People who use a wheelchair lose the garden slope, the beach, the forest track and the snowed-in yard, because narrow wheels sink or slip there. Rehabilitation centres, country guest houses and private owners ask for a single-seat electric tracked platform that the rider drives alone with one hand. It has to turn round on a narrow path and ride over stones and roots without throwing the rider about. The armrests must move out of the way for a transfer.

Rider and helper must each be able to stop the machine at once. If the machine fails, a helper must be able to free it for pushing, without tools. It works in rain, snow, sand and mud and stands in an unheated shed. It must charge from the usual 24 V power-chair charger with a three-pin XLR plug. A small workshop will build it and repair it with ordinary hand tools.

| Need | Target or limit |
|---|---|
| Volume | 40 a year |
| Works cost | at most €7,000 |
| Rider | 120 kg; 1,200 N on the seat |
| Armrest | 500 N downward on either |
| Mass without rider | at most 200 kg |
| Length × width, for van and gate | at most 1,500 × 950 mm |
| Turning on the spot | within a 1.8 m circle |
| Clearance under the hull, between the tracks | at least 90 mm |
| Mean ground pressure, laden | at most 10 kPa |
| Speed | at least 3.5 km/h |
| Continuous climb, laden | 15° |
| Electrical system | 24 V, 1,600 W rated drive power |
| Running time at full rated power | at least 1 h |
| Space between armrests, for a broad rider | at least 500 mm |

**Design reasoning**

**1. What soft ground and a 15° slope ask for**

I size everything at the mass limit: 200 kg of machine and 120 kg of rider weigh 320 × 9.81 = 3,139 N.

- Ground: 10 kPa needs 0.314 m² of belt.
- Climb: 3,139 × sin 15° = 812 N. Rolling resistance at a tenth of the normal load adds 303 N, so the tracks must pull about 1,116 N.
- Turning on the spot, with a side friction of 0.7: 0.7 × 3,139 × 768 / (4 × 552) = 764 N a track, plus 157 N of rolling. This lasts seconds.

**2. Belt width against machine length**

I choose a bought rubber belt 216 mm wide, with 43 pitches of 64 mm. It lies on the ground for 768 mm, so two belts give 0.332 m² and 9.5 kPa at the mass limit. A 150 mm belt would need 1,046 mm of contact. That makes the machine about 1,610 mm long, over the limit. A belt of our own would need a mould for 80 pieces a year, which the cost aim rules out.

The belts stand 552 mm apart between centres. That leaves a 304 mm gap between the frames for the rider's feet, with the floor 130 mm below the fenders.

**3. Two motors, set high, with a chain down**

One motor with steering brakes would be cheaper, but it can't drive the tracks in opposite directions. I use an 800 W motor for each track.

Coupling a 24:1 gearmotor straight to the drive shaft is the simplest layout. At 800 W and 4,000 rpm a motor gives 1.91 N·m, and 39 N·m after the gearbox at 85%. On a pitch radius of 81.5 mm, two of them pull 957 N, which is too little for the slope. The gearboxes would also sit at axle height, in the wet.

So the gearmotors lie on the fenders, and an 08B chain with 16 and 20 teeth leads down through the deck:

- Rated torque is 39 × 1.25 × 0.97 = 47 N·m a side, or 1,153 N of pull.
- Speed is 4,000 / 24 × 16 / 20 = 133 rpm. At 512 mm a turn that is 4.1 km/h.
- The turn needs 921 N × 0.0815 m = 75 N·m a side, above the rated torque but below the 120 N·m available for 10 s.
- At 120 N·m the chain pulls 120 / 0.0404 = 2,970 N. Acting about 55 mm outside the bearing, it bends the 25 mm journal with 106 MPa. The shaft is C45, in two sealed flange units. Fatigue at the journal's sharp shoulder isn't in this sum and has yet to be worked out.

**4. Stones under the belt**

Axles fixed to the frame would lift the whole frame over each stone. I hang the ground wheels in four rocking bogies. When the front road wheels rise by 30 mm, their pivot rises by 30 × 87 / 213 = 12 mm. A rod in arc slots of the arms stops the swing at 10° each way.

A bogie's inner arm stands 54 mm from the belt's middle, its outer arm 62 mm. With 62 mm on both sides, axle ends and nuts would reach up to 7 mm past the belt's inner edge, and only about 67 mm would be free under them.

Each bogie has two rubber-tyred wheels at one end and a toothed guide wheel at the other. The guide wheel rolls on shoulders of 122 mm, so one turn covers 384 mm, exactly six belt pitches, and on a straight run nothing scrubs. Its teeth are 24 mm wide at the root in a 25 mm window and taper outward, so they centre the belt. The drive teeth are 20 mm wide and leave 2.5 mm a side.

The front idler slides 35 mm back for a belt change. This gives about 66 mm of slack, and lifting the belt over the idler's 14 mm teeth takes about 37 mm. At 40 mm the idler's inner disc would run into the tyre of the front road wheel. The idler also slides 30 mm forward. The lower run slopes, so this takes up about 58 mm, or 2.1% of stretch.

**5. Plates that carry the axles**

Four side plates of 8 mm 5052-H32 form the track frames. The thickness gives the 7 mm pilots of the cross rods a full seat, and 7 mm of thread to the M6 screws of the tensioner. Steel of 4 mm would do neither and would weigh about 11 kg more over the four outlines.

Folded 3 mm sheet makes the fenders, deck, footwell, cross walls and belly pan. The edges of the inner plates back the pan, so a rock can't press it into the chains.

**6. Where 20 kg of batteries go**

Two 12.8 V, 100 Ah batteries in series hold 2,560 Wh. Inside the hull there are 215 mm between pan and deck. A battery with its terminals is 214 mm high, which leaves no room for lugs. I place one on each fender beside the seat, under a box that lifts off. The price is that the seat can't swivel, because its carrier lies below the tops of the boxes.

**7. A seat on short springs**

Four wire-rope isolators of 20 N/mm and two coil springs of about 9.4 N/mm give 99 N/mm. A 120 kg rider sinks 12 mm of the 25 mm travel. A soft seat of 2 Hz would sink 62 mm and stand much higher, which makes transfers harder. Two 20 mm pins of quenched and tempered stainless 420 slide in acetal bushes and take pitch and roll.

A spigot sets the seat on a 50 mm steel post. With 1,200 N on the cushion's front edge, 250 mm ahead of the post, the moment is 300 N·m and the spigot sees 66 MPa. One cross bolt and two arm plugs release the whole seat.

The armrest posts slide 40 mm outward and the arms turn up by 110°. With 500 N at an arm's front end, 220 mm ahead of its post, the 27 × 3 tube bends with 90 MPa.

**8. Stopping, freeing and charging**

- The rider's power key and a mushroom button at the rear are wired in series with the contactor coil. Either one cuts both drives, and the spring-applied brakes close.
- A knob behind the hood pulls each brake's lever over centre and frees that track, without tools.
- The charging socket connects to the battery side of the contactor, so a flat pack charges with the power key and stop button off. The two battery isolators must be on.

**9. Making 40 a year**

- Laser cutting and folding for plates, covers and boxes: no tools to pay for, and 5052 needs no paint.
- Turning from 6061 bar for axles, hubs and rods; pivot rods are anodised.
- PA6 sprockets, discs and guide wheels are turned and milled. A mould would serve only 160 sprockets a year.
- S355 weldments, painted black, for post and arm frame.
- Bought: belts, road wheels, bearings, gearmotors with brakes, chains, batteries, controller, seat, joystick, lamps and switchgear.

**10. Cables**

- 16 mm² for the batteries, the pack's plus and minus each through a 150 A fuse and a key isolator; 10 mm² for the motors.
- Arm cables run down the posts to plugs on the bulkhead. The hood carries no wiring and slides off rearward.

**11. Assembly and service**

1. Press in the clinch nuts; make the weldments.
2. Bolt inner plates, cross walls, deck, footwell and fenders together; add the post.
3. Build bogies, idlers and drive shafts on the bench, then fit them from the side.
4. Work the belts on with the idlers back, add the outer plates and tension.
5. Fit gearmotors and chains, then the belly pan.
6. Wire bulkhead, rear panel and batteries in the open; close the boxes and the hood.
7. Set the seat on its post.

A belt change needs the machine on blocks, the outer plate off and the idler backed away. Ordinary hand tools do it, with a hot-air gun for the drive shaft's bonded end bolt.

**12. Check against the brief**

The model that follows still lacks the changes I call for below, and all of them must be in place before it is released.

- Volume: no piece that we make needs a mould or press tool, but 40 a year isn't shown until the hours for one machine are worked out.
- Cost: not costed; bought pieces, material and hours must be added up against the €7,000 before release. Stock belt, bought seat, bare aluminium and tool-free processes serve it.
- Rider and seat load: to be tested. The spigot passes by calculation for a load at the cushion's front edge: 66 MPa, where S355 yields at 355 MPa.
- Armrest: 500 N to be tested. A fall onto one arm: missed. The arm frame is estimated to bear about 900 N, so a heavy rider's whole weight on one arm is too much for it. Such a load also bends the seat's guide pins. A rider can fall that way in a transfer, so frame and pins must be sized anew for 1,200 N at one arm's front end, with its post pulled out, and tested with it, which will add some weight.
- Mass: to be weighed. The budget is 150 kg; with every bolt and cable I estimate about 172 kg.
- Length and width: met. 1,335 mm, or about 1,352 mm with the idler fully forward; 848 mm over the screws of the adjuster blocks.
- Turning circle: met, 1.59 m over the mud flaps.
- Clearance: met, 105 mm below the pan's screw heads. The bogies' axle ends and nuts stay 1 mm within the belts' inner edges.
- Ground pressure: met over the belts' outline, 9.5 kPa at the mass limit. Without the belts' windows it is 10.1 kPa there, and 9.2 kPa at the estimated 172 kg.
- Speed: met, 4.1 km/h at rated motor speed.
- Climb: to be tested. The rated pull is 1,153 N against 1,116 N at the mass limit, a margin of 3% that softer ground uses up; at the estimated 172 kg the need is 1,018 N. Brake holding and tipping are to be tested too.
- Electrical system: met, 24 V and 2 × 800 W.
- Running time: 2,560 Wh / (25.6 V × 82 A) = 1.2 h with new batteries; to be tested in the cold.
- Armrest space: met, 566 mm with both posts pulled out.
- One-handed driving: met, a single joystick on the right arm steers both tracks.
- Emergency stops and charging socket: provided. How far the machine runs on after a stop, above all downhill, is to be measured. The usual charger is made for lead-acid batteries; its voltages must be checked against the limits of the lithium batteries chosen. Charging in the unheated shed: missed in frost, since lithium iron phosphate batteries must not be charged below 0 °C and have to be warmed first. The two must give way to batteries with built-in heating and a charge lock below 0 °C; they cost more, and a pair that suits series use and fits the boxes has yet to be found. Downhill the motors charge them too, and the lock could then trip the controller and close the brakes; so they must also be warmed before a ride in frost, and a descent is to be tested in the cold. The force to push the freed machine through its gearboxes is to be tested.
- Weather: to be tested, above all spray through the hood's vents.

What else stays open: at about 4.3 Hz the seat takes the edge off shocks but not long waves. That it crosses stones and roots without throwing the rider about isn't shown; the ride must be measured with light and heavy riders, and the springs' rate, damping and travel set by it. The cushion is some 700 mm up, higher than an ordinary wheelchair. A rider can fall on the way up, so a safe transfer is missed: a firm platform that raises the wheelchair beside the machine, and a transfer board that reaches over the battery box to the cushion, have to be worked out and tried with riders; both must come along in the van. Repeated turns on the spot heat the motors, whose thermal switches then make the controller cut the current back; how many turns in a row they bear has to be found.

design.py (build123d, millimetres) builds the pieces and their assembly, and ends with product, the parts list, where each made piece names the folder of its shop programs. Its other words: bodies: what moves as one, the first standing still; joins: how the copies of a body hold; joints: a tree, each at 0 in the pose drawn; stops: copies that meet at the end of a range; loops: pins that close a linkage; couples: gears, screws, belts and cables; rolls: how it runs on the floor; springs: their two ends; cables: drawn only; order: each copy with the way it comes from, and how far; show: about six seconds of the product at work; along: threaded on before the wire is fixed; seat: steadied by a rider; carries: the load of its use; yearly: how many are made in a year; spec: the ratings, loads, sizes and flows of such a product; drives: what moves each axis; tools: tool points with their payload. Part 1 of 5:

FILE: design.py
"""Tracked all-terrain wheelchair platform. Millimetres; x forward, y to the rider's left, z up from the ground."""

import math
from bisect import bisect
from itertools import accumulate

from build123d import *


LEFT, RIGHT = 1, -1
HANDS = {LEFT: "left", RIGHT: "right"}
CLEAR = {3: 3.4, 4: 4.5, 5: 5.5, 6: 6.6, 8: 9, 10: 11}  # clearance holes, ISO 273
THREAD_PITCH = {3: 0.5, 4: 0.7, 5: 0.8, 6: 1, 8: 1.25, 10: 1.5, 16: 2}
CLINCH = {5: (6.4, 8.7, 2), 6: (8.7, 11, 4), 8: (10.5, 12.7, 5.5)}  # self-clinching nuts: hole, body, height
LEAD = 0.5  # lead-in chamfer

# Hull
HULL_X, HULL_Y, WELL_Y = 642, 400, 152  # half the length, the width and the gap between the track frames
DECK_Z, KEEL_Z = 330, 112
PLATE_T, SHEET_T, SHEET_R, SKIN_T, SKIN_R = 8, 3, 4, 2, 2
BAY_IN, BAY_OUT = WELL_Y + PLATE_T, HULL_Y - PLATE_T  # a track runs between these faces
BAY = BAY_OUT - BAY_IN
NOSE_X, NOSE_Z, PRONG_X, TAIL_X, TAIL_Z = 565, 192, 636, -580, 172
WINDOW_TOP, WINDOW_SILL, WINDOW_R = 260, 205, 3
DOWN_WINDOWS = ((-440, 160, 188), (-137, 195, 175), (137, 195, 175))  # middle, width, height of the tip
UP_WINDOWS, UP_WINDOW_W, UP_WINDOW_TOP = (-290, 0, 290), 108, 255
FRONT_WINDOW = (456, 194, 76)  # middle, width at the top and at the sill
RIM_BOLTS, RIM_BOLT_Z, FLANGE_Z = (-610, -380, -155, 155, 380, 610), 300, 284
TIES = ((-357, 225), (357, 225))
GRID_X, GRID_Z, GRID_ROWS = 34, 20, (185, 165, 145, 125)  # rows of holes at the bogies and the return wheel
LIP_Z, TAIL_LIP_ANGLE, TAIL_LIP = 272, 12, 48
FLAP_T, FLAP_DROP, FLAP_W, FLAP_SCREW_DROP, FLAP_SCREWS = 4, 132, 226, 30, (-85, 0, 85)
EDGE_D, EDGE_WALL, CAP_T, CAP_STEM, CAP_GRIP = 20, 2, 2, 10, 0.6
FLOOR_Z, FLOOR_FRONT, HEEL_X, DECK_FRONT = 200, 630, 338, 286
CHEEK_BOLT, HEEL_NOTCH, HEEL_NOTCH_Y = (545, 219), (36, 5), 60
DRAINS, DRAIN_D = [(x, y) for x in (385, 490, 595) for y in (-99, -33, 33, 99)], 12
CHEEK_Y = WELL_Y - SHEET_T
EDGE_IN, SIDE_EDGE_X = CHEEK_Y - EDGE_D, 298
WALLS, WALL_FLANGE, WALL_BOLTS_Z, WALL_TAB_Z = (-400, -20, 100), 20, (212, 268), (197, 281)
PAN_NOSE, PAN_TOP, PAN_SCREW_Y, PAN_SCREW_Z, PAN_DRAINS, WEEP_D = 270, 316, 110, 302, (-520, -200, 230), 8
STIFFENER_X, STIFFENER_BOLT_Y = 185, 78
STIFFENER_LEG, STIFFENER_L = 28, 280  # an angle under the deck's free front
REFLECTOR_AT, REFLECTOR = (601, 232), (76, 50, 8)

# Track: a snowmobile belt slit lengthwise
PITCH, PITCHES, CARCASS, LUG_H, LUG_T, TRACK_W = 64, 43, 8, 12, 9, 216
TRACK_Y, ROW_Y = (BAY_IN + BAY_OUT) / 2, 298  # its middle, and its row of windows
ROW_W, CLIP_W, CLIP_L, CLIP_T, CLIP_H, CLIP_GAP = 25, 24, 28, 1.2, 11, 4  # a window is as wide as the row, and lies between two clips
LUG_WAVES, WAVE_W, WAVE_H = (-88, -30, 78), 20, 9
RUN_Z = LUG_H + CARCASS  # the face that the wheels roll on
SPROCKET_TEETH, GUIDE_TEETH, TOOTH_T, TOOTH_H, TOOTH_ROOT, TOOTH_TIP, TOOTH_R = 8, 6, 20, 14, 30, 15, 4.2
SPROCKET_R = PITCH * SPROCKET_TEETH / math.tau - CARCASS / 2
GUIDE_R = PITCH * GUIDE_TEETH / math.tau  # it rolls on straight runs, where its shoulders must travel as far as its teeth
WHEEL_D, RIM_D, TYRE_W, TYRE_SQUASH = 125, 96, 36, 0.5
WHEEL_R = WHEEL_D / 2 - TYRE_SQUASH  # under load
AXLE_Z, DRIVE_X, RETURN_X = 168, -555, -20
WHEEL_Z, GUIDE_Z, RETURN_Z = RUN_Z + WHEEL_R, RUN_Z + GUIDE_R, AXLE_Z + SPROCKET_R - GUIDE_R
BOGIES = {"front": ((277, 165), 403, 190), "rear": ((-277, 145), -143, -365)}  # pivot, x of the road wheels, x of the guide wheel
BRACES = {"front": [], "rear": [(-275, 86)]}  # a bare axle ties the arms of the rear bogie, which leads the belt round a corner
BOGIE_SWING, STOP_ROD_D, STOP_ROD_PIN, STOP_ROD_PLAY, STOP_LOBE = 10, 22, 8.8, 0.6, 32  # a rod in slots of its arms stops a bogie both ways
STOP_RODS = {"front": (GRID_X, -2 * GRID_Z), "rear": (-GRID_X, 2 * GRID_Z)}  # from the pivot
BOGIE_WINDOWS, BOGIE_WINDOW_D = {"front": [(-30, -60)], "rear": [(44, -42), (-38, -40)]}, 44

# Wheels and axles
BEARING_D, BEARING_OD, BEARING_W, INNER_RING_D = 20, 42, 12, 27  # 6004-2RS
RING_W, COLLAR_D, SLIP_D, HUB_BORE = 6, 26, 20.2, 36
GUIDE_W, GUIDE_DISH_D, GUIDE_BLANK_D = 44, 102, 155
ROLLER_REACH = 37  # the front bogie's guide wheel has a wide outer shoulder
GUIDE_ROOT_T, GUIDE_BLANK_T = 24, 13  # the teeth taper to the blank's edge, and draw the belt to their middle
PILOT_D, PILOT_L, PILOT_PLAY = 14, 7, 0.3  # the rods' ends stand in the plates
HUB_W = 2 * BEARING_W + RING_W
ARM_T, ARM_GAP, ARM_EYE = 6, 116, 20
WHEEL_OFFSET = ARM_GAP / 2 + ARM_T + RING_W + HUB_W / 2
GUIDE_IN, GUIDE_OUT = ROW_Y - HUB_W / 2, ROW_Y + HUB_W / 2
BOGIE_Y = TRACK_Y + 4  # the middle between a bogie's arms, so far out that the inner axle ends and nuts stay over the belt
ARM_IN, ARM_OUT = BOGIE_Y - ARM_GAP / 2, BOGIE_Y + ARM_GAP / 2
GUIDE_SLEEVE = ARM_OUT - GUIDE_OUT
DRAW = 0.5  # an axle ends this short of its stack, so that the end bolt clamps it
TAP_DEPTH, STUD_D, STUD_L, STUD_THREAD, END_SLEEVE = 22, 16, 53, 29, 22
PIVOT_D, PIVOT_SEAT, BUSH_D, BUSH_L, BUSH_FLANGE, END_PLAY = 34, 30, 24, 25, 2.7, 0.3
PIVOT_L = BAY - 2 * (BUSH_FLANGE + END_PLAY)
PIVOT_RELIEF, ARM_GRIP = 29.6, 0.06  # the arms pass over the tube's ends, and are pressed on their seats
DRUM_L, DRUM_D, DISC_SEAT, DISC_SEAT_L, DISC_T, DRUM_FLANGE_D, DRUM_FLANGE_T = 160, 56, 50, 20, 14, 95, 10
CIRCLIP_D, CIRCLIP_T, GROOVE_D, GROOVE_W = 57, 2, 47, 2.15  # DIN 471 for a shaft of 50
DISC_IN = DISC_SEAT_L - DISC_T  # from a drum's end
DRUM_IN = TRACK_Y - DRUM_L / 2
SPROCKET_SEAT = ROW_Y - TOOTH_T / 2 - DRUM_IN  # along the drum, from its inner end
HUB_START, SPROCKET_PCD, DISC_PCD, DISC_HOLE = 76, 76, 104, 28
GRIP, SEAT_GRIP, NYLON_SEAT_GRIP = 0.1, 0.02, 0.1  # interference: plastics on metal, a bearing in or on metal, a bearing in nylon
END_WASHER_D, HUB_WASHER_D, END_WASHER_T, SPROCKET_RING_T = 26, 36, 5, 6

# Drive
SHAFT_D, SHAFT_PLAY, JOURNAL_D, JOURNAL_PLAY = 30, 0.04, 25, 0.02
KEY, MOTOR_KEY, HUB_KEY_L, WHEEL_KEY_L, MOTOR_KEY_L = (8, 7, 4), (6, 6, 3.5), 56, 32, 25  # DIN 6885: width, height, depth in the shaft
UNIT_BOLTS, UNIT_ANGLE, UNIT_FLANGE, UNIT_RING, SHAFT_HOLE = 99, 15, 14, 34, 55  # two-bolt flange unit, 25 bore
CHAIN_PITCH, CHAIN_LINKS, ROLLER_D, CHAIN_IN, CHAIN_OUT, LINK_H, CHAIN_TOOTH_T = 12.7, 56, 8.5, 7.75, 14.4, 11.8, 7.2  # ISO 606 08B-1
PINION_TEETH, WHEEL_TEETH, CHAIN_Y, CHAIN_HUB_D = 16, 20, 124, 42
CHAIN_WHEEL_Y, PINION_Y = (120, DRUM_IN - UNIT_RING), (110, 140)
CHAIN_SLOT = (-496, 132, 24)  # middle, length, width
MOTOR_Z, MOTOR_Y, MOTOR_D, MOTOR_L, BRAKE_D, BRAKE_L = 398, 197, 104, 190, 88, 52
GEARBOX, GEARBOX_W, GEARBOX_PILOT, GEARBOX_BOLTS, OUTPUT_D = 110, 84, 50, 74, 20
MOUNT_T, MOUNT_R, MOUNT_W, MOUNT_Y, MOUNT_END = 5, 7.5, 128, 140, 330
MOUNT_SLOTS, MOUNT_SLOT, MOUNT_SLACKEN = [(x, y) for x in (-38, 38) for y in (258, 316)], 24, 4  # the 20 forward take up a chain that has worn 1.9% longer
MOUNT_BOLTS = [(x + MOUNT_SLOT / 2 - MOUNT_SLACKEN, y) for x, y in MOUNT_SLOTS]
MOUNT_WINDOW, MOUNT_WINDOW_Y = (84, 70, 12), 202
MOTOR_RPM, GEAR_RATIO = 4000, 24
GUSSET_T, GUSSET_END, GUSSET_WINDOW_D, BEARER = 3, 290, 64, (120, 30)
LEVER_Z, LEVER_L, LEVER_T, LEVER_SWING, LEVER_BACK = 452, 30, 5, 36, 10  # a brake's release lever, so far from the motor's tail
CLEVIS, CLEVIS_SLOT, CLEVIS_L = 12, 6, 24  # DIN 71752 G 6 x 12
ROD_D, ROD_L, ROD_THREAD, ROD_ENGAGED, KNOB_D, KNOB_H, KNOB_PORT = 6, 368, 12, 10, 25, 22.5, 28

# Tensioner
SLOT_W, SLACKEN, TAKE_UP = 11, 35, 30  # back to change the track, and forward for one that has stretched
SLIDER, SLIDER_REACH, SLIDER_HOLE, TONGUE_W = (35, 26, 14), 22, 10.5, 10.7
BLOCK, BLOCK_X, BLOCK_SCREWS, ADJUSTER_L = (30, 44, 18), 468, 28, 120

# Battery boxes
BOX_REAR, BOX_FRONT, BOX_IN, BOX_OUT, BOX_TOP, BOX_FOOT, COVER_LIP = -74, 222, 226, 396, 580, 24, 14
BOX_SCREWS = [(BOX_FRONT + 14, y) for y in (256, 370)]
COVER_SCREWS = [(x, BOX_IN - 16) for x in (-50, 204)]
GLAND_X, GLANDS_Z, GLAND_BORE = -40, {LEFT: (510, 474), RIGHT: (510, 474, 438)}, 13
MARKER, MARKER_AT = (56, 42, 15), (366, 554)
CLASP_X, CLASP_W, CLASP_REACH, CLASP_DROP = 184, 44, 70, 42
CLASP_SCREWS, CLASP_SIDE_Z = [(CLASP_X, y) for y in (252, 280)], 553
KEY_SWITCH_AT, PANEL_HOLE, KEY_PORT, KEY_SEAT_W = (78, 280), 22.5, 34, 48
LOCK_NECK, LOCK_D, LOCK_TOP, KEYWAY_FLOOR = 10, 20, 17, 4  # over the underside of the isolator's seat
KEY_BLADE, KEY_T, KEY_L, KEY_BOW_D, KEY_EYE_D, KEY_EYE_IN = 8, 2.2, 41, 24, 5, 6  # its length is taken from its eye
KEY_RING_D, KEY_RING_WIRE, KEY_RING_DROOP, SPARE_KEY_DROOP = 24, 1.5, 45, 30
BOX_TABS = ((368, 410), (452, 494))  # at the outer front corner
BATTERY, BATTERY_AT = (229, 138, 208), (88, 319)  # BCI group 22NF
TERMINAL_X, TERMINAL_Y, TERMINAL_H = 84, 46, 6
FUSE_W, FUSE_H, FUSE_REACH, FUSE_BAR_T, FUSE_SLEEVE_D, FUSE_STUD_L = 24, 12, 32, 3, 10.4, 26
CABLE_LUG_W, CABLE_LUG_T, CABLE_LUG_L, CABLE_LUG_D = 18, 2.5, 26, 9
STRAP_W, STRAP_FOOT, STRAP_R, PAD_T, PAD_SQUEEZE, TRAY_LIP = 30, 17, 3, 4, 0.8, 22
STRAP_H = BATTERY[2] + PAD_T - PAD_SQUEEZE
BATTERY_TOP = DECK_Z + SKIN_T + BATTERY[2]
STRAP_SCREWS = [(BATTERY_AT[0] + end * (BATTERY[0] / 2 + 11.5), BATTERY_AT[1]) for end in (-1, 1)]

# Rear housing
HOOD_REAR, HOOD_FRONT, HOOD_Y, HOOD_TOP, HOOD_FOOT = -556, -76, 338, 525, 26
HOOD_FOOT_SCREW, HOOD_TOP_SCREW, BULKHEAD_SCREW = (HOOD_REAR - 15, 270), (HOOD_FRONT - 16, 205), (HOOD_FRONT - 16, 290)
ARM_PLUG_AT, ARM_PLUG_H, ARM_PLUG_SLOT, EAR = (-125, 310), 30, 32, 22
FAN_W, FAN_T, FAN_Z, FAN_SCREWS, FAN_PORT, FAN_STUD_L = 120, 25, 445, 105, 114, 35  # it draws air in through the middle of the rear wall
VENT, VENT_PITCH, VENT_BANKS = (5, 52), (8, 56), ((0, 13), (277, 11), (-277, 11))  # y and slots a row: the fan's inlet and two outlets
RAIL_D, RAIL_Y, RAILS = 22, 252, ((-515, 588), (-468, 551))
RAIL_SCREWS = [(x, RAIL_Y + 22) for x in (-520, -462)]
HANDLE_D, HANDLE_X, HANDLE_Z, HANDLE_OUT, HANDLE_R, HANDLE_TAP = 14, (-505, -185), 452, 44, 24, 14
BACKING_W, BACKING_T = 50, 6
STOP_AT, SOCKET_AT, PANEL_PORT = (86, 400), (-86, 400), 44  # they reach through the rear wall
PANEL_X, PANEL_Y, PANEL_TOP, PANEL_FOOT = HOOD_REAR + SKIN_T + 1, 108, 510, 38
PANEL_SCREWS = [(PANEL_X + 20, hand * 45) for hand in HANDS]
CLIPS_X, CLIP_LANES, CLIP_Z = (-425, -290), (-9, -3.5, 2.5, 8), DECK_Z + 6  # they keep four leads on the deck, clear of the chains
MODULE, MODULE_Z = (36, 170, 136), 401  # its top stays under the stroke of the seat's rear pin
MODULE_SCREWS = [(y, MODULE_Z + z) for y in (-72, 72) for z in (-51, 55)]
MODULE_PORT = (124, 36, 390)  # width, height and z of its terminal block
GROMMETS, GROMMET_HOLE, GROMMET_BORE = ((-118, 492), (-118, 446), (-118, 410), (118, 410)), 18, 11
CONTACTOR_AT, CONTACTOR_SCREWS = (-185, 474), 64
BLADE_FUSE, CONTROL_FUSE_AT, CHARGE_FUSE_AT = (20, 36, 16), (-252, 490), (-252, 420)
BOARD, BOARD_AT, BOARD_HOLES, STANDOFF_L = (110, 76, 1.6), (200, 470), (100, 66), 10

# Seat and its springing
POST_X, POST_D, POST_WALL, POST_TOP, POST_BOLT_Z, POST_HOLE = 40, 50, 4, 516, 495, 10.5
POST_BORE, SPIGOT_PLAY, SPIGOT_BORE, SPIGOT_L, SPIGOT_HEAD_L = 44, 0.1, 36, 90, 24
BOSS_W, BOSS_T, BOSS_BOLTS = 90, 8, 64
BASE, BASE_T, BASE_BOLT_Y = (156, 166), 8, 60
PLUG, PLUG_AT, PLUG_SCREWS = (80, 22, 44), (40, 58, 438), (52, 68)
PLUG_BRACKET_W, PLUG_BRACKET_DROP = 30, 58  # it is welded on below the post's bored length
CARRIER_Z, CARRIER_T, CARRIER_REAR, CARRIER_FRONT, CARRIER_Y = 542, 10, -112, 184, 180
SEAT_PLATE_Z, SEAT_PLATE_T, SEAT_PLATE_REAR, SEAT_TRAVEL = 616, 8, -160, 25
LIFT = SEAT_PLATE_Z - CARRIER_Z
ISOLATORS = [(x, y) for x in (-50, 122) for y in (-162, 162)]
ISOLATOR_L, ISOLATOR_BAR, ISOLATOR_SCREWS, ROPE_D, ROPE_LOOPS, ROPE_PITCH = 120, (16, 8), 104, 6, 6, 15
SPRINGS_X, SPRING_D, SPRING_WIRE, SPRING_FREE, SPRING_COILS = (-40, 150), 52, 4.5, 82, 4
PIN_D, SPRING_PILOT, SPRING_PAD_D, SPRING_PAD_T = 20, 40, 58, 3
PIN_FLANGE_T, PIN_PILOT_D, PIN_TAP_DEPTH, REBOUND_T = 5, 16, 24, 3
PIN_GUIDE = (-28, 36)  # a pin's two bushes reach so far under and over the carrier's top
HOUSING_FLANGE_D, HOUSING_FLANGE_T, HOUSING_PCD = 66, 8, 54
SPRING_L = LIFT - SPRING_PAD_T
SEAT_BOLTS = [(x, y) for x in (-55, 120) for y in (-85, 85)]
SEAT_WINDOW = (100, 80)
SEAT_Z = SEAT_PLATE_Z + SEAT_PLATE_T
HINGE_X, HINGE_Z, BACK_FOLD = -150, 728, 80  # the backrest folds forward onto the cushion
KNUCKLE_R, KNUCKLE_Y, KNUCKLE_PLAY, LEG_FOOT = 22, (160, 219), 0.5, 30
BACK_HEEL, BACK_HEEL_W, BACK_HEEL_DROP, SEAT_FOOT_Z = 38, 28, 10, 664  # upright, it stands on a heel behind each knuckle
SEAT_EAR_R, SEAT_EAR_Y, SEAT_EAR_L = 16, (KNUCKLE_Y[1] + KNUCKLE_PLAY, 229), 70
BACK_PIN_D, BACK_PIN_L, BACK_PIN_HEAD = 10, 45, (20, 4)
# rows: place, half width, low, high, fullness, rise at the edges
CUSHION_ROWS = [(-178, 150, 660, 690, 3, 10), (-170, 196, 642, 698, 3.5, 10), (-140, 222, 632, 701, 4, 10), (-70, 237, 631, 697, 4, 20), (10, 246, 631, 694, 4, 44), (80, 249, 631, 695, 4, 46),
                (160, 242, 631, 701, 3.6, 30), (215, 217, 633, 704, 3.2, 15), (255, 174, 638, 703, 3, 6), (280, 118, 648, 698, 2.8, 2), (291, 62, 661, 689, 2.5, 0),
                (294, 14, 673, 678, 2.2, 0)]
BACK_ROWS = [(790, 190, -196, -176, 3, 40), (797, 220, -206, -164, 3, 44), (820, 232, -213, -157, 3.2, 48), (880, 239, -224, -162, 3.2, 56), (936, 240, -237, -175, 3.2, 55), (982, 229, -248, -188, 3, 45),
             (1014, 205, -254, -197, 2.9, 33), (1040, 156, -256, -205, 2.8, 19), (1054, 98, -252, -215, 2.6, 8), (1059, 38, -240, -228, 2.5, 1)]
SHELL_ROWS = [(HINGE_Z, 217, -208, -176, 5, 52), (765, 218, -208, -177, 5, 52), (800, 219, -207, -176, 5, 50), (840, 216, -204, -176, 5, 46)]
ARCH = (152, 803, 75)  # half width, top, corner radius
SEAM_W = 3  # stitched seams and piping, through y and z on the backrest, x and y on the cushion
BACK_SEAM = [(105, z) for z in range(820, 1021, 25)]
RIM_SEAM = [(208, 828), (217, 870), (219, 910), (215, 950), (201, 985), (172, 1012), (128, 1030), (65, 1041)]
CUSHION_SEAM = [(-110, 112), (-60, 126), (-10, 138), (40, 145), (90, 147), (140, 147), (190, 145), (235, 142)]

# Armrests
ARM_X, ARM_Y, TUBE, TUBE_WALL, TUBE_R, TUBE_START = -140, 272, 25, 2, 60, 140
ARM_POST_D, ARM_POST_WALL = 27, 3
SOCKET_TUBE, SOCKET_Y = 35, 180
SLIDE_TUBE, SLIDE_WALL, SLIDE_Y, ARM_SPREAD = 30, 1.5, (75, 195), 40  # each post pulls out of the cross tube for a wider rider
SOCKET_X, ARM_POST_Z = ARM_X + (SOCKET_TUBE - SLIDE_TUBE) / 2 - TUBE_WALL, SEAT_PLATE_Z - SOCKET_TUBE / 2  # the knobs draw the slides against its rear wall
STAR_Y, STAR_D, STAR_HUB, STAR_H, STAR_STUD_L, WELD_NUT = 120, 40, (18, 13), 26, 16, (14, 6.5)
STAR_SLOT_Y, STAR_SLOT_L = STAR_Y + ARM_SPREAD / 2, ARM_SPREAD + 8  # a knob's stud meets the ends of its slot
LUG, LUG_Y, LUG_HOLES = (40, 68, 6), 94, [(25, -18), (25, 18)]  # lengths of angle EN 10056 that bolt the arm frame to the seat plate
PIVOT_X, PIVOT_Z, ARM_TAIL, ARM_L, ARM_LIFT = ARM_X - TUBE, 906, 30, 245, 110  # raised, an arm leans 15 degrees past its balance
FORK_T, FORK_WEB_T, FORK_GAP, FORK_FRONT, FORK_Z = 3, 6, ARM_POST_D, -106, 831
LID_Z, LID_T, STOP_PIN_D, STOP_PIN_DROP = 870, 3, 10, 18.5
HINGE_SLEEVE_D, HINGE_BORE, HINGE_DRAW, SPACER_D, SLEEVE_WALL, SLEEVE_PLAY = 12, 8.2, 0.6, 10, 1.5, 0.2
FRICTION_D, FRICTION_T, DISC_SPRING = 22, (FORK_GAP - TUBE) / 2, (8.2, 20, 0.8, 0.95)  # bore, outside, thickness, fitted height
ARM_SCREWS, BRACKET_T, BRACKET_W, BRACKET_ROOT_W = (90, 185, 225), 8, 36, 54  # from the hinge
BRACKET_SCREWS = ARM_SCREWS[1:]
PAD_ROWS = [(-8, 14, 19, 29, 3, 0), (-3, 24, 15, 34, 3.5, -1), (16, 28, 14.5, 36, 3.5, -1), (120, 29, 14.5, 36, 3.5, -1), (215, 29, 14.5, 35, 3.5, -1), (250, 28, 13.5, 32, 3.2, -1), (274, 25, 3, 22, 3, -1),
            (290, 20, -6, 12, 2.8, 0), (296, 10, -5, 4, 2.5, 0)]
STICK_Y, STICK_AT, STICK_TILT, STICK_SCREWS = -54, (410, 42), 18, (350, 374)  # from the hinge
POWER_KEY_AT, POWER_KEY_D, POWER_KEY_H, POWER_KEY_TRAVEL = (521, 66), 18, 14, 3  # the foremost key of the console
CONSOLE_ROWS = [(320, 22, -6, 22, 3, 0), (326, 33, -12, 34, 3.5, 0), (344, 39, -14, 43, 4, 0), (378, 42, -16, 42, 4, 0), (410, 43, -46, 46, 3.4, 0), (440, 43, -46, 55, 3.2, 0), (480, 41, -10, 67, 3.2, 0),
                (512, 37, 26, 73, 3.2, 0), (536, 29, 52, 76, 3, 0), (546, 14, 62, 72, 2.5, 0)]
LIGHT, LIGHT_AT = (46, 80, 72), (315, -62, -104)
RED_DROOP, RED_BEND, RED_TAB_T, RED_TONGUE = 20, 240, 4, 56
STUB_D, STUB_WALL, STUB = 22, 1.5, (16, 94)  # a handlebar's size, which the lamp is made for; along it from the tab's bend
RED_X, RED_Y, RED_BASE, RED_LEAD = 88, 16, (12.5, 21), 12  # the lamp's middle, the faces of its base over the stub's axis, its lead's place across it
RED_ROWS = [(21, -37, 38, 25, 11), (35, -37, 38, 25, 11), (46, -33, 22, 17, 6)]  # height, tail, nose, half width, bevel of the corners
RED_EYE_D, RED_CLAMP_X, RED_CLAMP_W, RED_CLAMP_T, RED_CLAMP_SLIT, RED_SCREW_Y = 13, 80, 14, 3, 1.5, 19
POUCH_Y, POUCH_STRAPS, POUCH_STRAP_W = -14, (105, 148), 20
POUCH_ROWS = [(44, 14, -170, -85, 3, 0), (50, 23, -196, -66, 3.5, 0), (75, 28, -228, -42, 4, 0), (120, 30, -256, -33, 4, 0), (170, 30, -234, -32, 4, 0), (220, 28, -200, -36, 4, 0), (255, 25, -160, -52, 3.5, 0),
              (274, 19, -120, -70, 3, 0), (279, 9, -102, -84, 2.5, 0)]
POUCH_PIPING = [(66, -78), (90, -56), (130, -50), (175, -50), (220, -54), (252, -74), (261, -100), (245, -145), (212, -186), (168, -214), (122, -230), (84, -208), (64, -170), (62, -110)]  # x and z, round each face


# ---------------------------------------------------------------- sketches

def side(y):
    """The plane at y; it is drawn in x and z, and extrudes toward -y."""
    return Plane.XZ.offset(-y)


def front(x):
    return Plane.YZ.offset(x)


def level(z):
    return Plane.XY.offset(z)


def polar(r, degrees, centre=(0, 0)):
    return centre[0] + r * math.cos(math.radians(degrees)), centre[1] + r * math.sin(math.radians(degrees))


def outline(*corners, bevel=False):
    """A face through corners (u, v), or (u, v, size) where the corner is rounded or bevelled."""
    spots, ends = [Vector(c[0], c[1]) for c in corners], []
    for k, corner in enumerate(corners):
        here, size = spots[k], corner[2] if len(corner) > 2 else 0
        back, on = (spots[k - 1] - here).normalized(), (spots[(k + 1) % len(spots)] - here).normalized()
        half = math.radians(back.get_angle(on)) / 2
        reach = size if bevel or not size else size / math.tan(half)
        ends.append((here + back * reach, here + (back + on).normalized() * (size / math.sin(half) - size) if size else None, here + on * reach))
    edges = []
    for (start, middle, end), (following, _, _) in zip(ends, ends[1:] + ends[:1]):
        if middle is not None:
            edges.append(Edge.make_line(start, end) if bevel else Edge.make_three_point_arc(start, middle, end))
        if (following - end).length > 1e-6:
            edges.append(Edge.make_line(end, following))
    face = Face(Wire(edges))
    return face if face.normal_at().Z > 0 else -face


def profile(*corners):
    """Half the section of a turned piece through (diameter, z), or (diameter, z, chamfer)."""
    return outline(*[(c[0] / 2, *c[1:]) for c in corners], bevel=True)


def folded(points, t, r):
    """The section of a folded sheet: points run along one face, the metal lies to their left, r is the inside radius."""
    spots = [Vector(p) for p in points]
    ways = [(b - a).normalized() for a, b in zip(spots, spots[1:])]
    near, far = [], []
    for spot, before, after in zip(spots, ways[:1] + ways, ways + ways[-1:]):
        turn, mean = before.cross(after).Z, before + after
        other = spot + Vector(-mean.Y, mean.X) * (t / (1 + before.dot(after)))
        radii = (0, 0) if abs(turn) < 1e-9 else (r + t, r) if turn > 0 else (r, r + t)
        near.append((spot.X, spot.Y, radii[0]))
        far.append((other.X, other.Y, radii[1]))
    return outline(*near, *far[::-1])


def holes(d, *points):
    """Round holes in the open sketch."""
    with Locations(*points):
        Circle(d / 2, mode=Mode.SUBTRACT)


def pierce(plane, d, *points, reach=8):
    """Round holes through the wall of the open piece that lies on the plane."""
    with Locations(*[plane.location * Pos(*p) for p in points]):
        Cylinder(d / 2, 2 * reach, mode=Mode.SUBTRACT)


def block(xs, ys, zs, mode=Mode.ADD):
    """A block between two values on each axis."""
    with Locations(tuple(sum(pair) / 2 for pair in (xs, ys, zs))):
        Box(*(abs(b - a) for a, b in (xs, ys, zs)), mode=mode)


def barrel(plane, d, length, mode=Mode.ADD):
    """A cylinder that stands on the plane."""
    with Locations(plane):
        Cylinder(d / 2, length, align=(Align.CENTER, Align.CENTER, Align.MIN), mode=mode)


def tapped(size, depth, z, way):
    """Corners of a blind tapped hole in a turned section, from its drill point to its mouth at z."""
    core = round(size - THREAD_PITCH[size] + 0.01, 1)
    drilled = depth + 4 * THREAD_PITCH[size]
    return [(0, z + way * (drilled + 0.3 * core)), (core, z + way * drilled), (core, z + way * depth), (size, z + way * depth), (size, z, LEAD)]


def blind_thread(plane, size, depth):
    """A tapped hole into the open piece, against the plane's normal."""
    cutter = Solid.revolve(Plane.XZ * profile(*tapped(size, depth, 0, -1)[:-1], (size, 0), (0, 0)), 360, Axis.Z)
    add(plane.location * cutter, mode=Mode.SUBTRACT)


def mirrored(points):
    return [(p[0], hand * p[1], *p[2:]) for hand in HANDS for p in points]


# ---------------------------------------------------------------- sculpted bodies

def section(x, half, low, high, fullness, rise):
    """A rounded outline across x, whose edges are lifted by rise. Fullness 2 is an ellipse, 6 nearly square."""
    turns = [k * math.tau / 720 for k in range(721)]
    fine = [tuple(math.copysign(abs(f(t)) ** (2 / fullness), f(t)) for f in (math.sin, math.cos)) for t in turns]
    run = [0, *accumulate(math.dist(a, b) for a, b in zip(fine, fine[1:]))]
    points = []
    for along in (run[-1] * k / 24 for k in range(24)):
        k = bisect(run, along) - 1
        u, v = (a + (b - a) * (along - run[k]) / (run[k + 1] - run[k]) for a, b in zip(fine[k], fine[k + 1]))
        points.append(Vector(x, half * u, (low + high) / 2 - (high - low) / 2 * v + rise * u * u))
    return Wire([Edge.make_spline(points, periodic=True, parameters=list(range(25)))])


def sculpted(rows, count=22):
    """Faces to loft along x, at even steps on curves that pass through the rows and never overshoot them."""
    steps = [math.hypot(b[0] - a[0], max(abs(v - u) for u, v in zip(a[1:4], b[1:4]))) for a, b in zip(rows, rows[1:])]
    rates = [[(v - u) / h for u, v in zip(a, b)] for a, b, h in zip(rows, rows[1:], steps)]
    slopes = [rates[0], *([2 * p * q / (p + q) if p * q > 0 else 0 for p, q in zip(a, b)] for a, b in zip(rates, rates[1:])), rates[-1]]
    faces = []
    for i in range(count):
        along, k = i * sum(steps) / (count - 1), 0
        while k < len(steps) - 1 and along > steps[k]:
            along, k = along - steps[k], k + 1
        t, h = along / steps[k], steps[k]
        row = [(1 + 2 * t) * (1 - t) ** 2 * a + t * (1 - t) ** 2 * h * p + t * t * (3 - 2 * t) * b + t * t * (t - 1) * h * q for a, b, p, q in zip(rows[k], rows[k + 1], slopes[k], slopes[k + 1])]
        faces.append(Face(section(*row)))
    return faces


def seam(body, way, spots, mode=Mode.SUBTRACT):
    """A stitched seam in the open piece, or piping on it, through the places where lines from the spots meet the body."""
    line = Edge.make_spline([min((hit for hit, _ in body.find_intersection_points(Axis(spot, way))), key=lambda hit: (hit - Vector(spot)).length) for spot in spots])
    add(Solid.sweep(Face(Wire.make_circle(SEAM_W / 2, Plane(line @ 0, z_dir=line % 0))), line), mode=mode)


# ---------------------------------------------------------------- tracks and chains round their wheels

def wraps(wheels):
    """For wheels (x, z, r) in anticlockwise order: the angles at which a band meets and leaves each, and the straight that follows."""
    pairs = list(zip(wheels, wheels[1:] + wheels[:1]))
    leave = [math.atan2(b[1] - a[1], b[0] - a[0]) - math.acos((a[2] - b[2]) / math.dist(a[:2], b[:2])) for a, b in pairs]
    straights = [math.sqrt(math.dist(a[:2], b[:2]) ** 2 - (a[2] - b[2]) ** 2) for a, b in pairs]
    return [(leave[k - 1], leave[k - 1] + (leave[k] - leave[k - 1]) % math.tau, straights[k]) for k in range(len(wheels))]


def band_length(wheels):
    return sum(wheel[2] * (leave - meet) + straight for wheel, (meet, leave, straight) in zip(wheels, wraps(wheels)))


def on_band(wheels, along):
    """x, z and the outward direction in degrees, so far along the band."""
    along %= band_length(wheels)
    for (x, z, r), (meet, leave, straight) in zip(wheels, wraps(wheels)):
        angle = min(meet + along / r, leave)
        along -= r * (angle - meet)
        if along <= straight + 1e-6:
            return x + r * math.cos(angle) - along * math.sin(angle), z + r * math.sin(angle) + along * math.cos(angle), math.degrees(angle)
        along -= straight


def band_face(wheels, out):
    """All that lies within the band's line, moved outward by out."""
    arcs = [[Vector(polar(r + out, math.degrees(a), (x, z))) for a in (meet, (meet + leave) / 2, leave)] for (x, z, r), (meet, leave, _) in zip(wheels, wraps(wheels))]
    return Face(Wire([e for arc, following in zip(arcs, arcs[1:] + arcs[:1]) for e in (Edge.make_three_point_arc(*arc), Edge.make_line(arc[2], following[0]))]))


def taut(wheels_at, length, slack_x, tight_x):
    """The x of the adjustable wheel at which a band of this length is taut."""
    for _ in range(40):
        middle = (slack_x + tight_x) / 2
        slack_x, tight_x = (middle, tight_x) if band_length(wheels_at(middle)) < length else (slack_x, middle)
    return middle


def mesh_angle(seats, x, z, r, rolling=None):
    """The direction from a wheel's centre to the seat of the band that lies best on its pitch circle; on a straight run it rolls at another radius."""
    seat = min(seats, key=lambda s: math.dist(s[:2], (x, z)) - r)
    ahead = (seat[1] - z) * math.cos(math.radians(seat[2])) - (seat[0] - x) * math.sin(math.radians(seat[2]))
    return seat[2] + math.degrees(ahead / (rolling or r))


def track_wheels(idler_x):
    rolling = [(DRIVE_X, AXLE_Z, SPROCKET_R), (BOGIES["rear"][2], GUIDE_Z, GUIDE_R), (BOGIES["front"][1], WHEEL_Z, WHEEL_R), (idler_x, AXLE_Z, SPROCKET_R)]
    return [(x, z, r + CARCASS / 2) for x, z, r in rolling]


def chain_wheels(motor_x):
    return [(DRIVE_X, AXLE_Z, CHAIN_PITCH * WHEEL_TEETH / math.tau), (motor_x, MOTOR_Z, CHAIN_PITCH * PINION_TEETH / math.tau)]


IDLER_X = taut(track_wheels, PITCH * PITCHES, BLOCK_X, HULL_X)
MOTOR_X = taut(chain_wheels, CHAIN_PITCH * CHAIN_LINKS, DRIVE_X, 0)
TRACK, CHAIN = track_wheels(IDLER_X), chain_wheels(MOTOR_X)
TRACK_WINDOWS = [on_band(TRACK, k * PITCH) for k in range(PITCHES)]
TRACK_LUGS = [on_band(TRACK, (k + 0.5) * PITCH) for k in range(PITCHES)]
ROLLERS = [on_band(CHAIN, k * CHAIN_PITCH + CHAIN[0][2] * ((1.5 * math.pi - wraps(CHAIN)[0][0]) % math.tau)) for k in range(CHAIN_LINKS)]
UNIT_HOLES = [polar(UNIT_BOLTS / 2, UNIT_ANGLE + turn, (DRIVE_X, AXLE_Z)) for turn in (0, 180)]
BLOCK_HOLES = [(BLOCK_X, AXLE_Z + way * BLOCK_SCREWS / 2) for way in (-1, 1)]
ROD_ENDS = [*TIES, (RETURN_X, RETURN_Z), *[pivot for pivot, _, _ in BOGIES.values()]]


def on_track(seat, y):
    """A plane on the track's pitch line, with z outward."""
    x, z, angle = seat
    out = polar(1, angle)
    return Plane((x, y, z), x_dir=(out[1], 0, -out[0]), z_dir=(out[0], 0, out[1]))


def tail_lip(y):
    """The outer face of a fender's rear lip, with z rearward and x down the lip."""
    down, out = polar(1, 270 - TAIL_LIP_ANGLE), polar(1, 180 - TAIL_LIP_ANGLE)
    return Plane((-HULL_X, y, DECK_Z), x_dir=(down[0], 0, down[1]), z_dir=(out[0], 0, out[1]))


# ---------------------------------------------------------------- hull

def plate_blank():
    """The outline and holes that outer and inner plates share."""
    slot_end, mouth = IDLER_X - SLACKEN - SLIDER_REACH + 2, SLOT_W / 2
    middle, top, sill = FRONT_WINDOW
    with BuildSketch() as blank:
        add(outline((-HULL_X, DECK_Z, 6), (-HULL_X, TAIL_Z, 50), (TAIL_X, KEEL_Z, 50), (NOSE_X, KEEL_Z, 50), (PRONG_X + 8, AXLE_Z - mouth, 4), (slot_end, AXLE_Z - mouth, mouth), (slot_end, AXLE_Z + mouth, mouth),
                    (PRONG_X - 12, AXLE_Z + mouth, 20), (HULL_X, NOSE_Z, 20), (HULL_X, DECK_Z, 6)))
        add(outline(*[(middle + half, z, WINDOW_R) for half, z in ((-top / 2, WINDOW_TOP), (-sill / 2, WINDOW_SILL), (sill / 2, WINDOW_SILL), (top / 2, WINDOW_TOP))]), mode=Mode.SUBTRACT)
        holes(CLEAR[8], *[(x, RIM_BOLT_Z) for x in RIM_BOLTS])
        holes(PILOT_D + PILOT_PLAY, *ROD_ENDS)
        for (x, _), _, _ in BOGIES.values():
            holes(CLEAR[8], *[(x + math.copysign(column, x), z) for column in (0, GRID_X) for z in GRID_ROWS])
        holes(CLEAR[8], *[(RETURN_X + column, RETURN_Z - row * GRID_Z) for column in (0, GRID_X) for row in range(3)])
        holes(SHAFT_HOLE, (DRIVE_X, AXLE_Z))
        holes(CLEAR[10], *UNIT_HOLES)
        holes(6, *BLOCK_HOLES)  # tapped M6
    return blank.sketch


def make_outer_plate():
    with BuildPart() as plate:
        with BuildSketch(side(0)):
            add(plate_blank())
            for x, width, tip in DOWN_WINDOWS:
                add(outline((x - width / 2, WINDOW_TOP, WINDOW_R), (x, tip, WINDOW_R), (x + width / 2, WINDOW_TOP, WINDOW_R)), mode=Mode.SUBTRACT)
            for x in UP_WINDOWS:
                add(outline((x - UP_WINDOW_W / 2, WINDOW_SILL, WINDOW_R), (x + UP_WINDOW_W / 2, WINDOW_SILL, WINDOW_R), (x, UP_WINDOW_TOP, WINDOW_R)), mode=Mode.SUBTRACT)
        extrude(amount=PLATE_T / 2, both=True)
    return plate.part


def make_inner_plate():
    with BuildPart() as plate:
        with BuildSketch(side(0)):
            add(plate_blank())
            holes(CLEAR[8], CHEEK_BOLT)
            holes(CLEAR[8], *[(x, z) for x in WALLS for z in WALL_BOLTS_Z])
        extrude(amount=PLATE_T / 2, both=True)
    return plate.part


FENDER_NUTS = {5: STRAP_SCREWS, 6: [*BOX_SCREWS, *COVER_SCREWS, HOOD_FOOT_SCREW, BULKHEAD_SCREW]}


def make_left_fender():
    relief = SHEET_R + 2 * SHEET_T
    with BuildPart() as fender:
        with BuildSketch(front(relief - HULL_X)):
            add(folded([(BAY_OUT, FLANGE_Z), (BAY_OUT, DECK_Z), (BAY_IN, DECK_Z), (BAY_IN, FLANGE_Z)], SHEET_T, SHEET_R))
        extrude(amount=2 * (HULL_X - relief))
        with BuildSketch(side(BAY_OUT - relief)):
            add(folded([(HULL_X, LIP_Z), (HULL_X, DECK_Z), (-HULL_X, DECK_Z), polar(TAIL_LIP, 270 - TAIL_LIP_ANGLE, (-HULL_X, DECK_Z))], SHEET_T, SHEET_R))
        extrude(amount=BAY - 2 * relief)
        block((HULL_X - SHEET_T, HULL_X), (BAY_IN + 1, BAY_OUT - 1), (LIP_Z, DECK_Z - relief))
        for y in (BAY_IN, BAY_OUT):
            pierce(side(y), CLINCH[8][0], *[(x, RIM_BOLT_Z) for x in RIM_BOLTS])
        for size, points in FENDER_NUTS.items():
            pierce(level(DECK_Z), CLINCH[size][0], *points)
        pierce(level(DECK_Z), CLEAR[8], *[(MOTOR_X + x, y) for x, y in MOUNT_BOLTS])
        pierce(tail_lip(TRACK_Y), CLINCH[6][0], *[(FLAP_SCREW_DROP, y) for y in FLAP_SCREWS])
    return fender.part


def make_right_fender():
    with BuildPart() as fender:
        add(make_left_fender())
        mirror(about=Plane.XZ, mode=Mode.REPLACE)
    return fender.part


def tube(d, wall, length):
    with BuildPart() as piece:
        with BuildSketch():
            Circle(d / 2)
            holes(d - 2 * wall, (0, 0))
        extrude(amount=length)
    return piece.part


def make_nose_tube():
    return tube(EDGE_D, EDGE_WALL, HULL_Y - EDGE_IN)


def make_cheek_tube():
    return tube(EDGE_D, EDGE_WALL, HULL_X - SIDE_EDGE_X)


def make_toe_tube():
    return tube(EDGE_D, EDGE_WALL, 2 * CHEEK_Y)


def make_round_cap():
    stem = EDGE_D - 2 * EDGE_WALL + CAP_GRIP
    with BuildPart() as cap:
        with BuildSketch(Plane.XZ):
            add(profile((0, -CAP_STEM), (stem, -CAP_STEM, 1), (stem, 0), (EDGE_D, 0), (EDGE_D, CAP_T, 1), (0, CAP_T)))
        revolve(axis=Axis.Z)
    return cap.part


def make_footwell():
    under, relief, top = FLOOR_Z - SHEET_T, SHEET_R + 2 * SHEET_T, DECK_Z - SHEET_T
    with BuildPart() as well:
        with BuildSketch(front(HEEL_X + relief)):
            add(folded([(-WELL_Y, top), (-WELL_Y, under), (WELL_Y, under), (WELL_Y, top)], SHEET_T, SHEET_R))
        extrude(amount=FLOOR_FRONT - HEEL_X - relief)
        with BuildSketch(side(WELL_Y), side(-CHEEK_Y)):
            add(outline((HEEL_X + relief, under + relief), (HEEL_X + relief, top), (DECK_FRONT + 2, top), (HEEL_X - 4, under + relief)))
        extrude(amount=SHEET_T)
        with BuildSketch(side(0)):  # the heel panel is folded up from the floor
            add(folded([(DECK_FRONT + 0.5, top), (HEEL_X, under), (FLOOR_FRONT, under)], SHEET_T, SHEET_R))
        extrude(amount=WELL_Y - relief, both=True)
        slope = Vector(HEEL_X - DECK_FRONT - 0.5, 0, under - top)
        with Locations(*[Plane((DECK_FRONT + 0.5, hand * HEEL_NOTCH_Y, top), x_dir=(0, 1, 0), z_dir=slope) for hand in HANDS]):
            Box(HEEL_NOTCH[0], 4 * SHEET_T, 2 * HEEL_NOTCH[1], mode=Mode.SUBTRACT)
        pierce(level(FLOOR_Z), DRAIN_D, *DRAINS)
        for y in (-WELL_Y, WELL_Y):
            pierce(side(y), CLEAR[8], *[(x, RIM_BOLT_Z) for x in RIM_BOLTS if x > DECK_FRONT], TIES[1], CHEEK_BOLT, reach=4)
    return well.part


def make_deck():
    relief, (slot_x, slot_l, slot_w) = SHEET_R + 2 * SHEET_T, CHAIN_SLOT
    with BuildPart() as deck:
        with BuildSketch(front(relief - HULL_X)):
            add(folded([(WELL_Y, FLANGE_Z), (WELL_Y, DECK_Z), (-WELL_Y, DECK_Z), (-WELL_Y, FLANGE_Z)], SHEET_T, SHEET_R))
        extrude(amount=HULL_X + DECK_FRONT - relief)
        with BuildSketch(side(0)):
            add(folded([(DECK_FRONT, DECK_Z), (-HULL_X, DECK_Z), (-HULL_X, FLANGE_Z)], SHEET_T, SHEET_R))
        extrude(amount=WELL_Y - relief, both=True)
        with BuildSketch(level(DECK_Z)):  # ways for the chains
            with Locations(*mirrored([(slot_x, CHAIN_Y)])):
                RectangleRounded(slot_l, slot_w, 4)
        extrude(amount=-SHEET_T, mode=Mode.SUBTRACT)
        pierce(level(DECK_Z), CLEAR[10], *mirrored([(x, BASE_BOLT_Y) for x in WALLS]))
        pierce(level(DECK_Z), CLINCH[6][0], *PANEL_SCREWS)
        pierce(level(DECK_Z), CLEAR[8], *mirrored([(STIFFENER_X, STIFFENER_BOLT_Y)]))
        pierce(level(DECK_Z), WEEP_D, (POST_X, 0))
        pierce(front(-HULL_X), CLINCH[6][0], *[(hand * PAN_SCREW_Y, PAN_SCREW_Z) for hand in HANDS])
        for y in (-WELL_Y, WELL_Y):
            pierce(side(y), CLEAR[8], *[(x, RIM_BOLT_Z) for x in RIM_BOLTS if x < DECK_FRONT])
    return deck.part


def make_deck_stiffener():
    half = STIFFENER_LEG / 2
    with BuildPart() as angle:
        with BuildSketch(side(0)):
            add(folded([(half + SHEET_R, -STIFFENER_LEG), (half + SHEET_R, 0), (SHEET_R - half, 0)], SHEET_T, SHEET_R))
        extrude(amount=STIFFENER_L / 2, both=True)
        pierce(level(0), CLEAR[8], *mirrored([(0, STIFFENER_BOLT_Y)]))
    return angle.part


def make_cross_wall():
    top, bottom, relief = DECK_Z - SHEET_T, KEEL_Z, SHEET_R + 2 * SHEET_T
    with BuildPart() as wall:
        with BuildSketch(side(0)):
            add(folded([(WALL_FLANGE, top), (-WALL_FLANGE, top), (-WALL_FLANGE, bottom), (WALL_FLANGE, bottom)], SHEET_T, SHEET_R))
        extrude(amount=WELL_Y - relief, both=True)
        with BuildSketch(level(WALL_TAB_Z[0])):
            add(folded([(WALL_FLANGE, WELL_Y), (-WALL_FLANGE, WELL_Y), (-WALL_FLANGE, -WELL_Y), (WALL_FLANGE, -WELL_Y)], SHEET_T, SHEET_R))
        extrude(amount=WALL_TAB_Z[1] - WALL_TAB_Z[0])
        pierce(front(-WALL_FLANGE), 100, *[(y, (top + bottom) / 2) for y in (-65, 65)])
        pierce(level(top), CLEAR[10], *mirrored([(0, BASE_BOLT_Y)]))
        pierce(level(bottom), CLINCH[6][0], *mirrored([(0, PAN_SCREW_Y)]))
        for y in (-WELL_Y, WELL_Y):
            pierce(side(y), CLINCH[8][0], *[(0, z) for z in WALL_BOLTS_Z])
    return wall.part


def make_belly_pan():
    """A skid plate. The edges of the inner plates back it from its nose to its top, so that a rock can't press it into the chains."""
    tail = [(TAIL_X, KEEL_Z), (-HULL_X, TAIL_Z), (-HULL_X, PAN_TOP)]
    with BuildPart() as pan:
        with BuildSketch(side(0)):
            add(folded([(PAN_NOSE - 10, KEEL_Z), *tail], SHEET_T, SHEET_R))
        extrude(amount=BAY_IN, both=True)
        with BuildSketch(side(0)):
            add(folded([(HEEL_X + 8, FLOOR_Z - 4), (PAN_NOSE, KEEL_Z), (PAN_NOSE - 10, KEEL_Z)], SHEET_T, SHEET_R))
        extrude(amount=WELL_Y - 1, both=True)
        pierce(level(KEEL_Z), CLEAR[6], *mirrored([(x, PAN_SCREW_Y) for x in WALLS]))
        pierce(front(-HULL_X), CLEAR[6], *[(hand * PAN_SCREW_Y, PAN_SCREW_Z) for hand in HANDS])
        pierce(level(KEEL_Z), WEEP_D, *[(x, 0) for x in PAN_DRAINS])
    return pan.part


def make_mud_flap():
    with BuildPart() as flap:
        with BuildSketch():
            add(outline((8, -FLAP_W / 2, 3), (FLAP_DROP, -FLAP_W / 2, 15), (FLAP_DROP, FLAP_W / 2, 15), (8, FLAP_W / 2, 3)))
            holes(CLEAR[6], *[(FLAP_SCREW_DROP, y) for y in FLAP_SCREWS])
        extrude(amount=FLAP_T)
    return flap.part


def make_flap_strip():
    with BuildPart() as strip:
        with BuildSketch():
            RectangleRounded(24, FLAP_W - 20, 4)
            holes(CLEAR[6], *[(0, y) for y in FLAP_SCREWS])
        extrude(amount=SHEET_T)
    return strip.part

def make_reflector():
    length, height, t = REFLECTOR
    with BuildPart() as reflector:
        with BuildSketch():
            RectangleRounded(length, height, height * 0.44)
        extrude(amount=t)
        fillet(reflector.edges().group_by(Axis.Z)[-1], 3)
    return reflector.part


# ---------------------------------------------------------------- battery boxes

CORNER = SKIN_R + 2 * SKIN_T  # relief where two folds of the 2 mm skin meet
SEAM = 0.5  # gap at a box's upright corners


def make_left_box():
    """A lid over the battery and its wiring: with the key drawn, it lifts clear of the isolator's lock and comes away outward."""
    with BuildPart() as box:
        with BuildSketch(side(BOX_OUT - CORNER)):
            add(folded([(BOX_FRONT, DECK_Z + CORNER), (BOX_FRONT, BOX_TOP), (BOX_REAR, BOX_TOP), (BOX_REAR, DECK_Z)], SKIN_T, SKIN_R))
        extrude(amount=BOX_OUT - CORNER - BOX_IN)
        with BuildSketch(side(BOX_OUT - CORNER)):
            add(folded([(BOX_FRONT - SKIN_T, DECK_Z + 2 * CORNER), (BOX_FRONT - SKIN_T, DECK_Z), (BOX_FRONT + BOX_FOOT, DECK_Z)], SKIN_T, SKIN_R))
        extrude(amount=BOX_OUT - CORNER - BOX_IN - COVER_LIP - 2)
        with BuildSketch(front(BOX_REAR + CORNER)):
            add(folded([(BOX_OUT, DECK_Z), (BOX_OUT, BOX_TOP), (BOX_IN, BOX_TOP)], SKIN_T, SKIN_R))
        extrude(amount=BOX_FRONT - BOX_REAR - 2 * CORNER)
        block((BOX_REAR, BOX_FRONT), (BOX_OUT - SKIN_T, BOX_OUT), (DECK_Z, BOX_TOP - CORNER))
        for x, foot in ((BOX_REAR, DECK_Z), (BOX_FRONT - SKIN_T, DECK_Z + CORNER)):
            block((x, x + SKIN_T), (BOX_IN, BOX_OUT - SKIN_T - SEAM), (foot, BOX_TOP - CORNER))
        for low, high in BOX_TABS:
            block((BOX_FRONT - SKIN_T - SEAM, BOX_FRONT), (BOX_OUT - SKIN_T, BOX_OUT), (low - SEAM, high + SEAM), Mode.SUBTRACT)
            block((BOX_FRONT - SKIN_T, BOX_FRONT), (BOX_OUT - CORNER, BOX_OUT), (low, high))
        pierce(level(DECK_Z), CLEAR[6], *BOX_SCREWS)
        pierce(level(BOX_TOP), CLINCH[6][0], *CLASP_SCREWS)
        pierce(level(BOX_TOP), KEY_PORT, KEY_SWITCH_AT)
        pierce(front(BOX_FRONT), 10.5, MARKER_AT)
    return box.part


def make_right_box():
    with BuildPart() as box:
        add(make_left_box())
        mirror(about=Plane.XZ, mode=Mode.REPLACE)
    return box.part


def box_cover(hand):
    face, top, (key_x, key_y) = BOX_IN - SKIN_T, BOX_TOP - SKIN_T, KEY_SWITCH_AT
    with BuildPart() as cover:
        with BuildSketch(level(DECK_Z + CORNER)):
            add(folded([(BOX_REAR, face), (BOX_FRONT + SKIN_T + SKIN_R, face), (BOX_FRONT + SKIN_T + SKIN_R, BOX_IN + COVER_LIP)], SKIN_T, SKIN_R))
        extrude(amount=top - DECK_Z - 2 * CORNER)
        with BuildSketch(front(BOX_REAR + CORNER)):  # a ledge that carries the box's top
            add(folded([(BOX_IN + COVER_LIP, top), (face, top), (face, top - 2 * CORNER)], SKIN_T, SKIN_R))
        extrude(amount=BOX_FRONT - BOX_REAR - 2 * CORNER)
        with BuildSketch(front(BOX_REAR)):
            add(folded([(BOX_IN - BOX_FOOT - SKIN_T, DECK_Z), (BOX_IN, DECK_Z), (BOX_IN, DECK_Z + 2 * CORNER)], SKIN_T, SKIN_R))
        extrude(amount=BOX_FRONT - BOX_REAR - SKIN_T - SKIN_R)
        block((key_x - KEY_SEAT_W / 2, key_x + KEY_SEAT_W / 2), (BOX_IN + COVER_LIP, key_y + KEY_SEAT_W / 2), (top - SKIN_T, top))  # the isolator's seat
        pierce(level(top), PANEL_HOLE, KEY_SWITCH_AT)
        pierce(level(DECK_Z), CLEAR[6], *COVER_SCREWS)
        pierce(side(face), 20.5, *[(GLAND_X, z) for z in GLANDS_Z[hand]])
        pierce(side(face), CLINCH[6][0], (CLASP_X, CLASP_SIDE_Z))
        if hand == RIGHT:
            mirror(about=Plane.XZ, mode=Mode.REPLACE)
    return cover.part


def make_left_box_cover():
    return box_cover(LEFT)


def make_right_box_cover():
    return box_cover(RIGHT)


def make_clasp():
    face = BOX_IN - SKIN_T
    with BuildPart() as clasp:
        with BuildSketch(front(0)):
            add(folded([(face, BOX_TOP - CLASP_DROP), (face, BOX_TOP), (face + CLASP_REACH, BOX_TOP)], SHEET_T, SHEET_T))
        extrude(amount=CLASP_W / 2, both=True)
        pierce(level(BOX_TOP), CLEAR[6], *[(0, y) for _, y in CLASP_SCREWS])
        pierce(side(face), CLEAR[6], (0, CLASP_SIDE_Z))
    return clasp.part


def make_battery_tray():
    half_l, half_w = BATTERY[0] / 2, BATTERY[1] / 2 + LEAD + SKIN_T
    with BuildPart() as tray:
        with BuildSketch(front(0)):
            add(folded([(-half_w, TRAY_LIP), (-half_w, 0), (half_w, 0), (half_w, TRAY_LIP)], SKIN_T, SKIN_R))
        extrude(amount=half_l, both=True)
        block((-half_l - STRAP_FOOT, half_l + STRAP_FOOT), (-STRAP_W, STRAP_W), (0, SKIN_T))
        pierce(level(0), CLEAR[5], *[(x - BATTERY_AT[0], 0) for x, _ in STRAP_SCREWS])
    return tray.part


def make_battery_strap():
    half, end = BATTERY[0] / 2 + LEAD, BATTERY[0] / 2 + STRAP_FOOT
    with BuildPart() as strap:
        with BuildSketch(side(0)):
            add(folded([(-end, 0), (-half, 0), (-half, STRAP_H), (half, STRAP_H), (half, 0), (end, 0)], SKIN_T, STRAP_R))
        extrude(amount=STRAP_W / 2, both=True)
        pierce(level(0), CLEAR[5], *[(x - BATTERY_AT[0], 0) for x, _ in STRAP_SCREWS])
    return strap.part


def make_battery_pad():
    with BuildPart() as pad:
        with BuildSketch():
            RectangleRounded(BATTERY[0] - 20, STRAP_W, 3)
        extrude(amount=PAD_T)
    return pad.part


# ---------------------------------------------------------------- rear housing

def make_hood():
    """It slides off rearward with the seat in place, and carries no wiring."""
    with BuildPart() as hood:
        with BuildSketch(front(HOOD_REAR + CORNER)):
            add(folded([(HOOD_Y, DECK_Z), (HOOD_Y, HOOD_TOP), (-HOOD_Y, HOOD_TOP), (-HOOD_Y, DECK_Z)], SKIN_T, SKIN_R))
        extrude(amount=HOOD_FRONT - HOOD_REAR - CORNER)
        with BuildSketch(side(0)):
            add(folded([(HOOD_FRONT, HOOD_TOP), (HOOD_REAR, HOOD_TOP), (HOOD_REAR, DECK_Z + SKIN_T), (HOOD_REAR - HOOD_FOOT, DECK_Z + SKIN_T)], SKIN_T, SKIN_R))
        extrude(amount=HOOD_Y - CORNER, both=True)
        for hand in HANDS:
            block((HOOD_REAR, HOOD_FRONT), (hand * HOOD_Y, hand * (HOOD_Y - SKIN_T)), (DECK_Z, HOOD_TOP - CORNER))
        block((HOOD_REAR, HOOD_REAR + SKIN_T), (SKIN_T + SEAM - HOOD_Y, HOOD_Y - SKIN_T - SEAM), (DECK_Z + CORNER, HOOD_TOP - CORNER))
        pierce(level(DECK_Z), CLEAR[6], *mirrored([HOOD_FOOT_SCREW]))
        pierce(level(HOOD_TOP), CLEAR[6], *mirrored([HOOD_TOP_SCREW]))
        pierce(level(HOOD_TOP), CLINCH[6][0], *mirrored(RAIL_SCREWS))
        with BuildSketch(level(HOOD_TOP)):
            with Locations(*mirrored([(HOOD_FRONT, ARM_PLUG_AT[1])])):
                SlotCenterToCenter(2 * (HOOD_FRONT - ARM_PLUG_AT[0]), ARM_PLUG_SLOT)
        extrude(amount=-SKIN_T, mode=Mode.SUBTRACT)
        with BuildSketch(front(HOOD_REAR)):
            for y, count in VENT_BANKS:
                with Locations((y, FAN_Z)), GridLocations(*VENT_PITCH, count, 2):
                    SlotOverall(VENT[1], VENT[0], rotation=90)
        extrude(amount=SKIN_T, mode=Mode.SUBTRACT)
        pierce(side(HOOD_Y), CLEAR[6], *[(x, HANDLE_Z) for x in HANDLE_X])
        pierce(front(HOOD_REAR), PANEL_PORT, STOP_AT, SOCKET_AT)
        pierce(front(HOOD_REAR), KNOB_PORT, *[(hand * MOTOR_Y, ROD_Z) for hand in HANDS])
    return hood.part
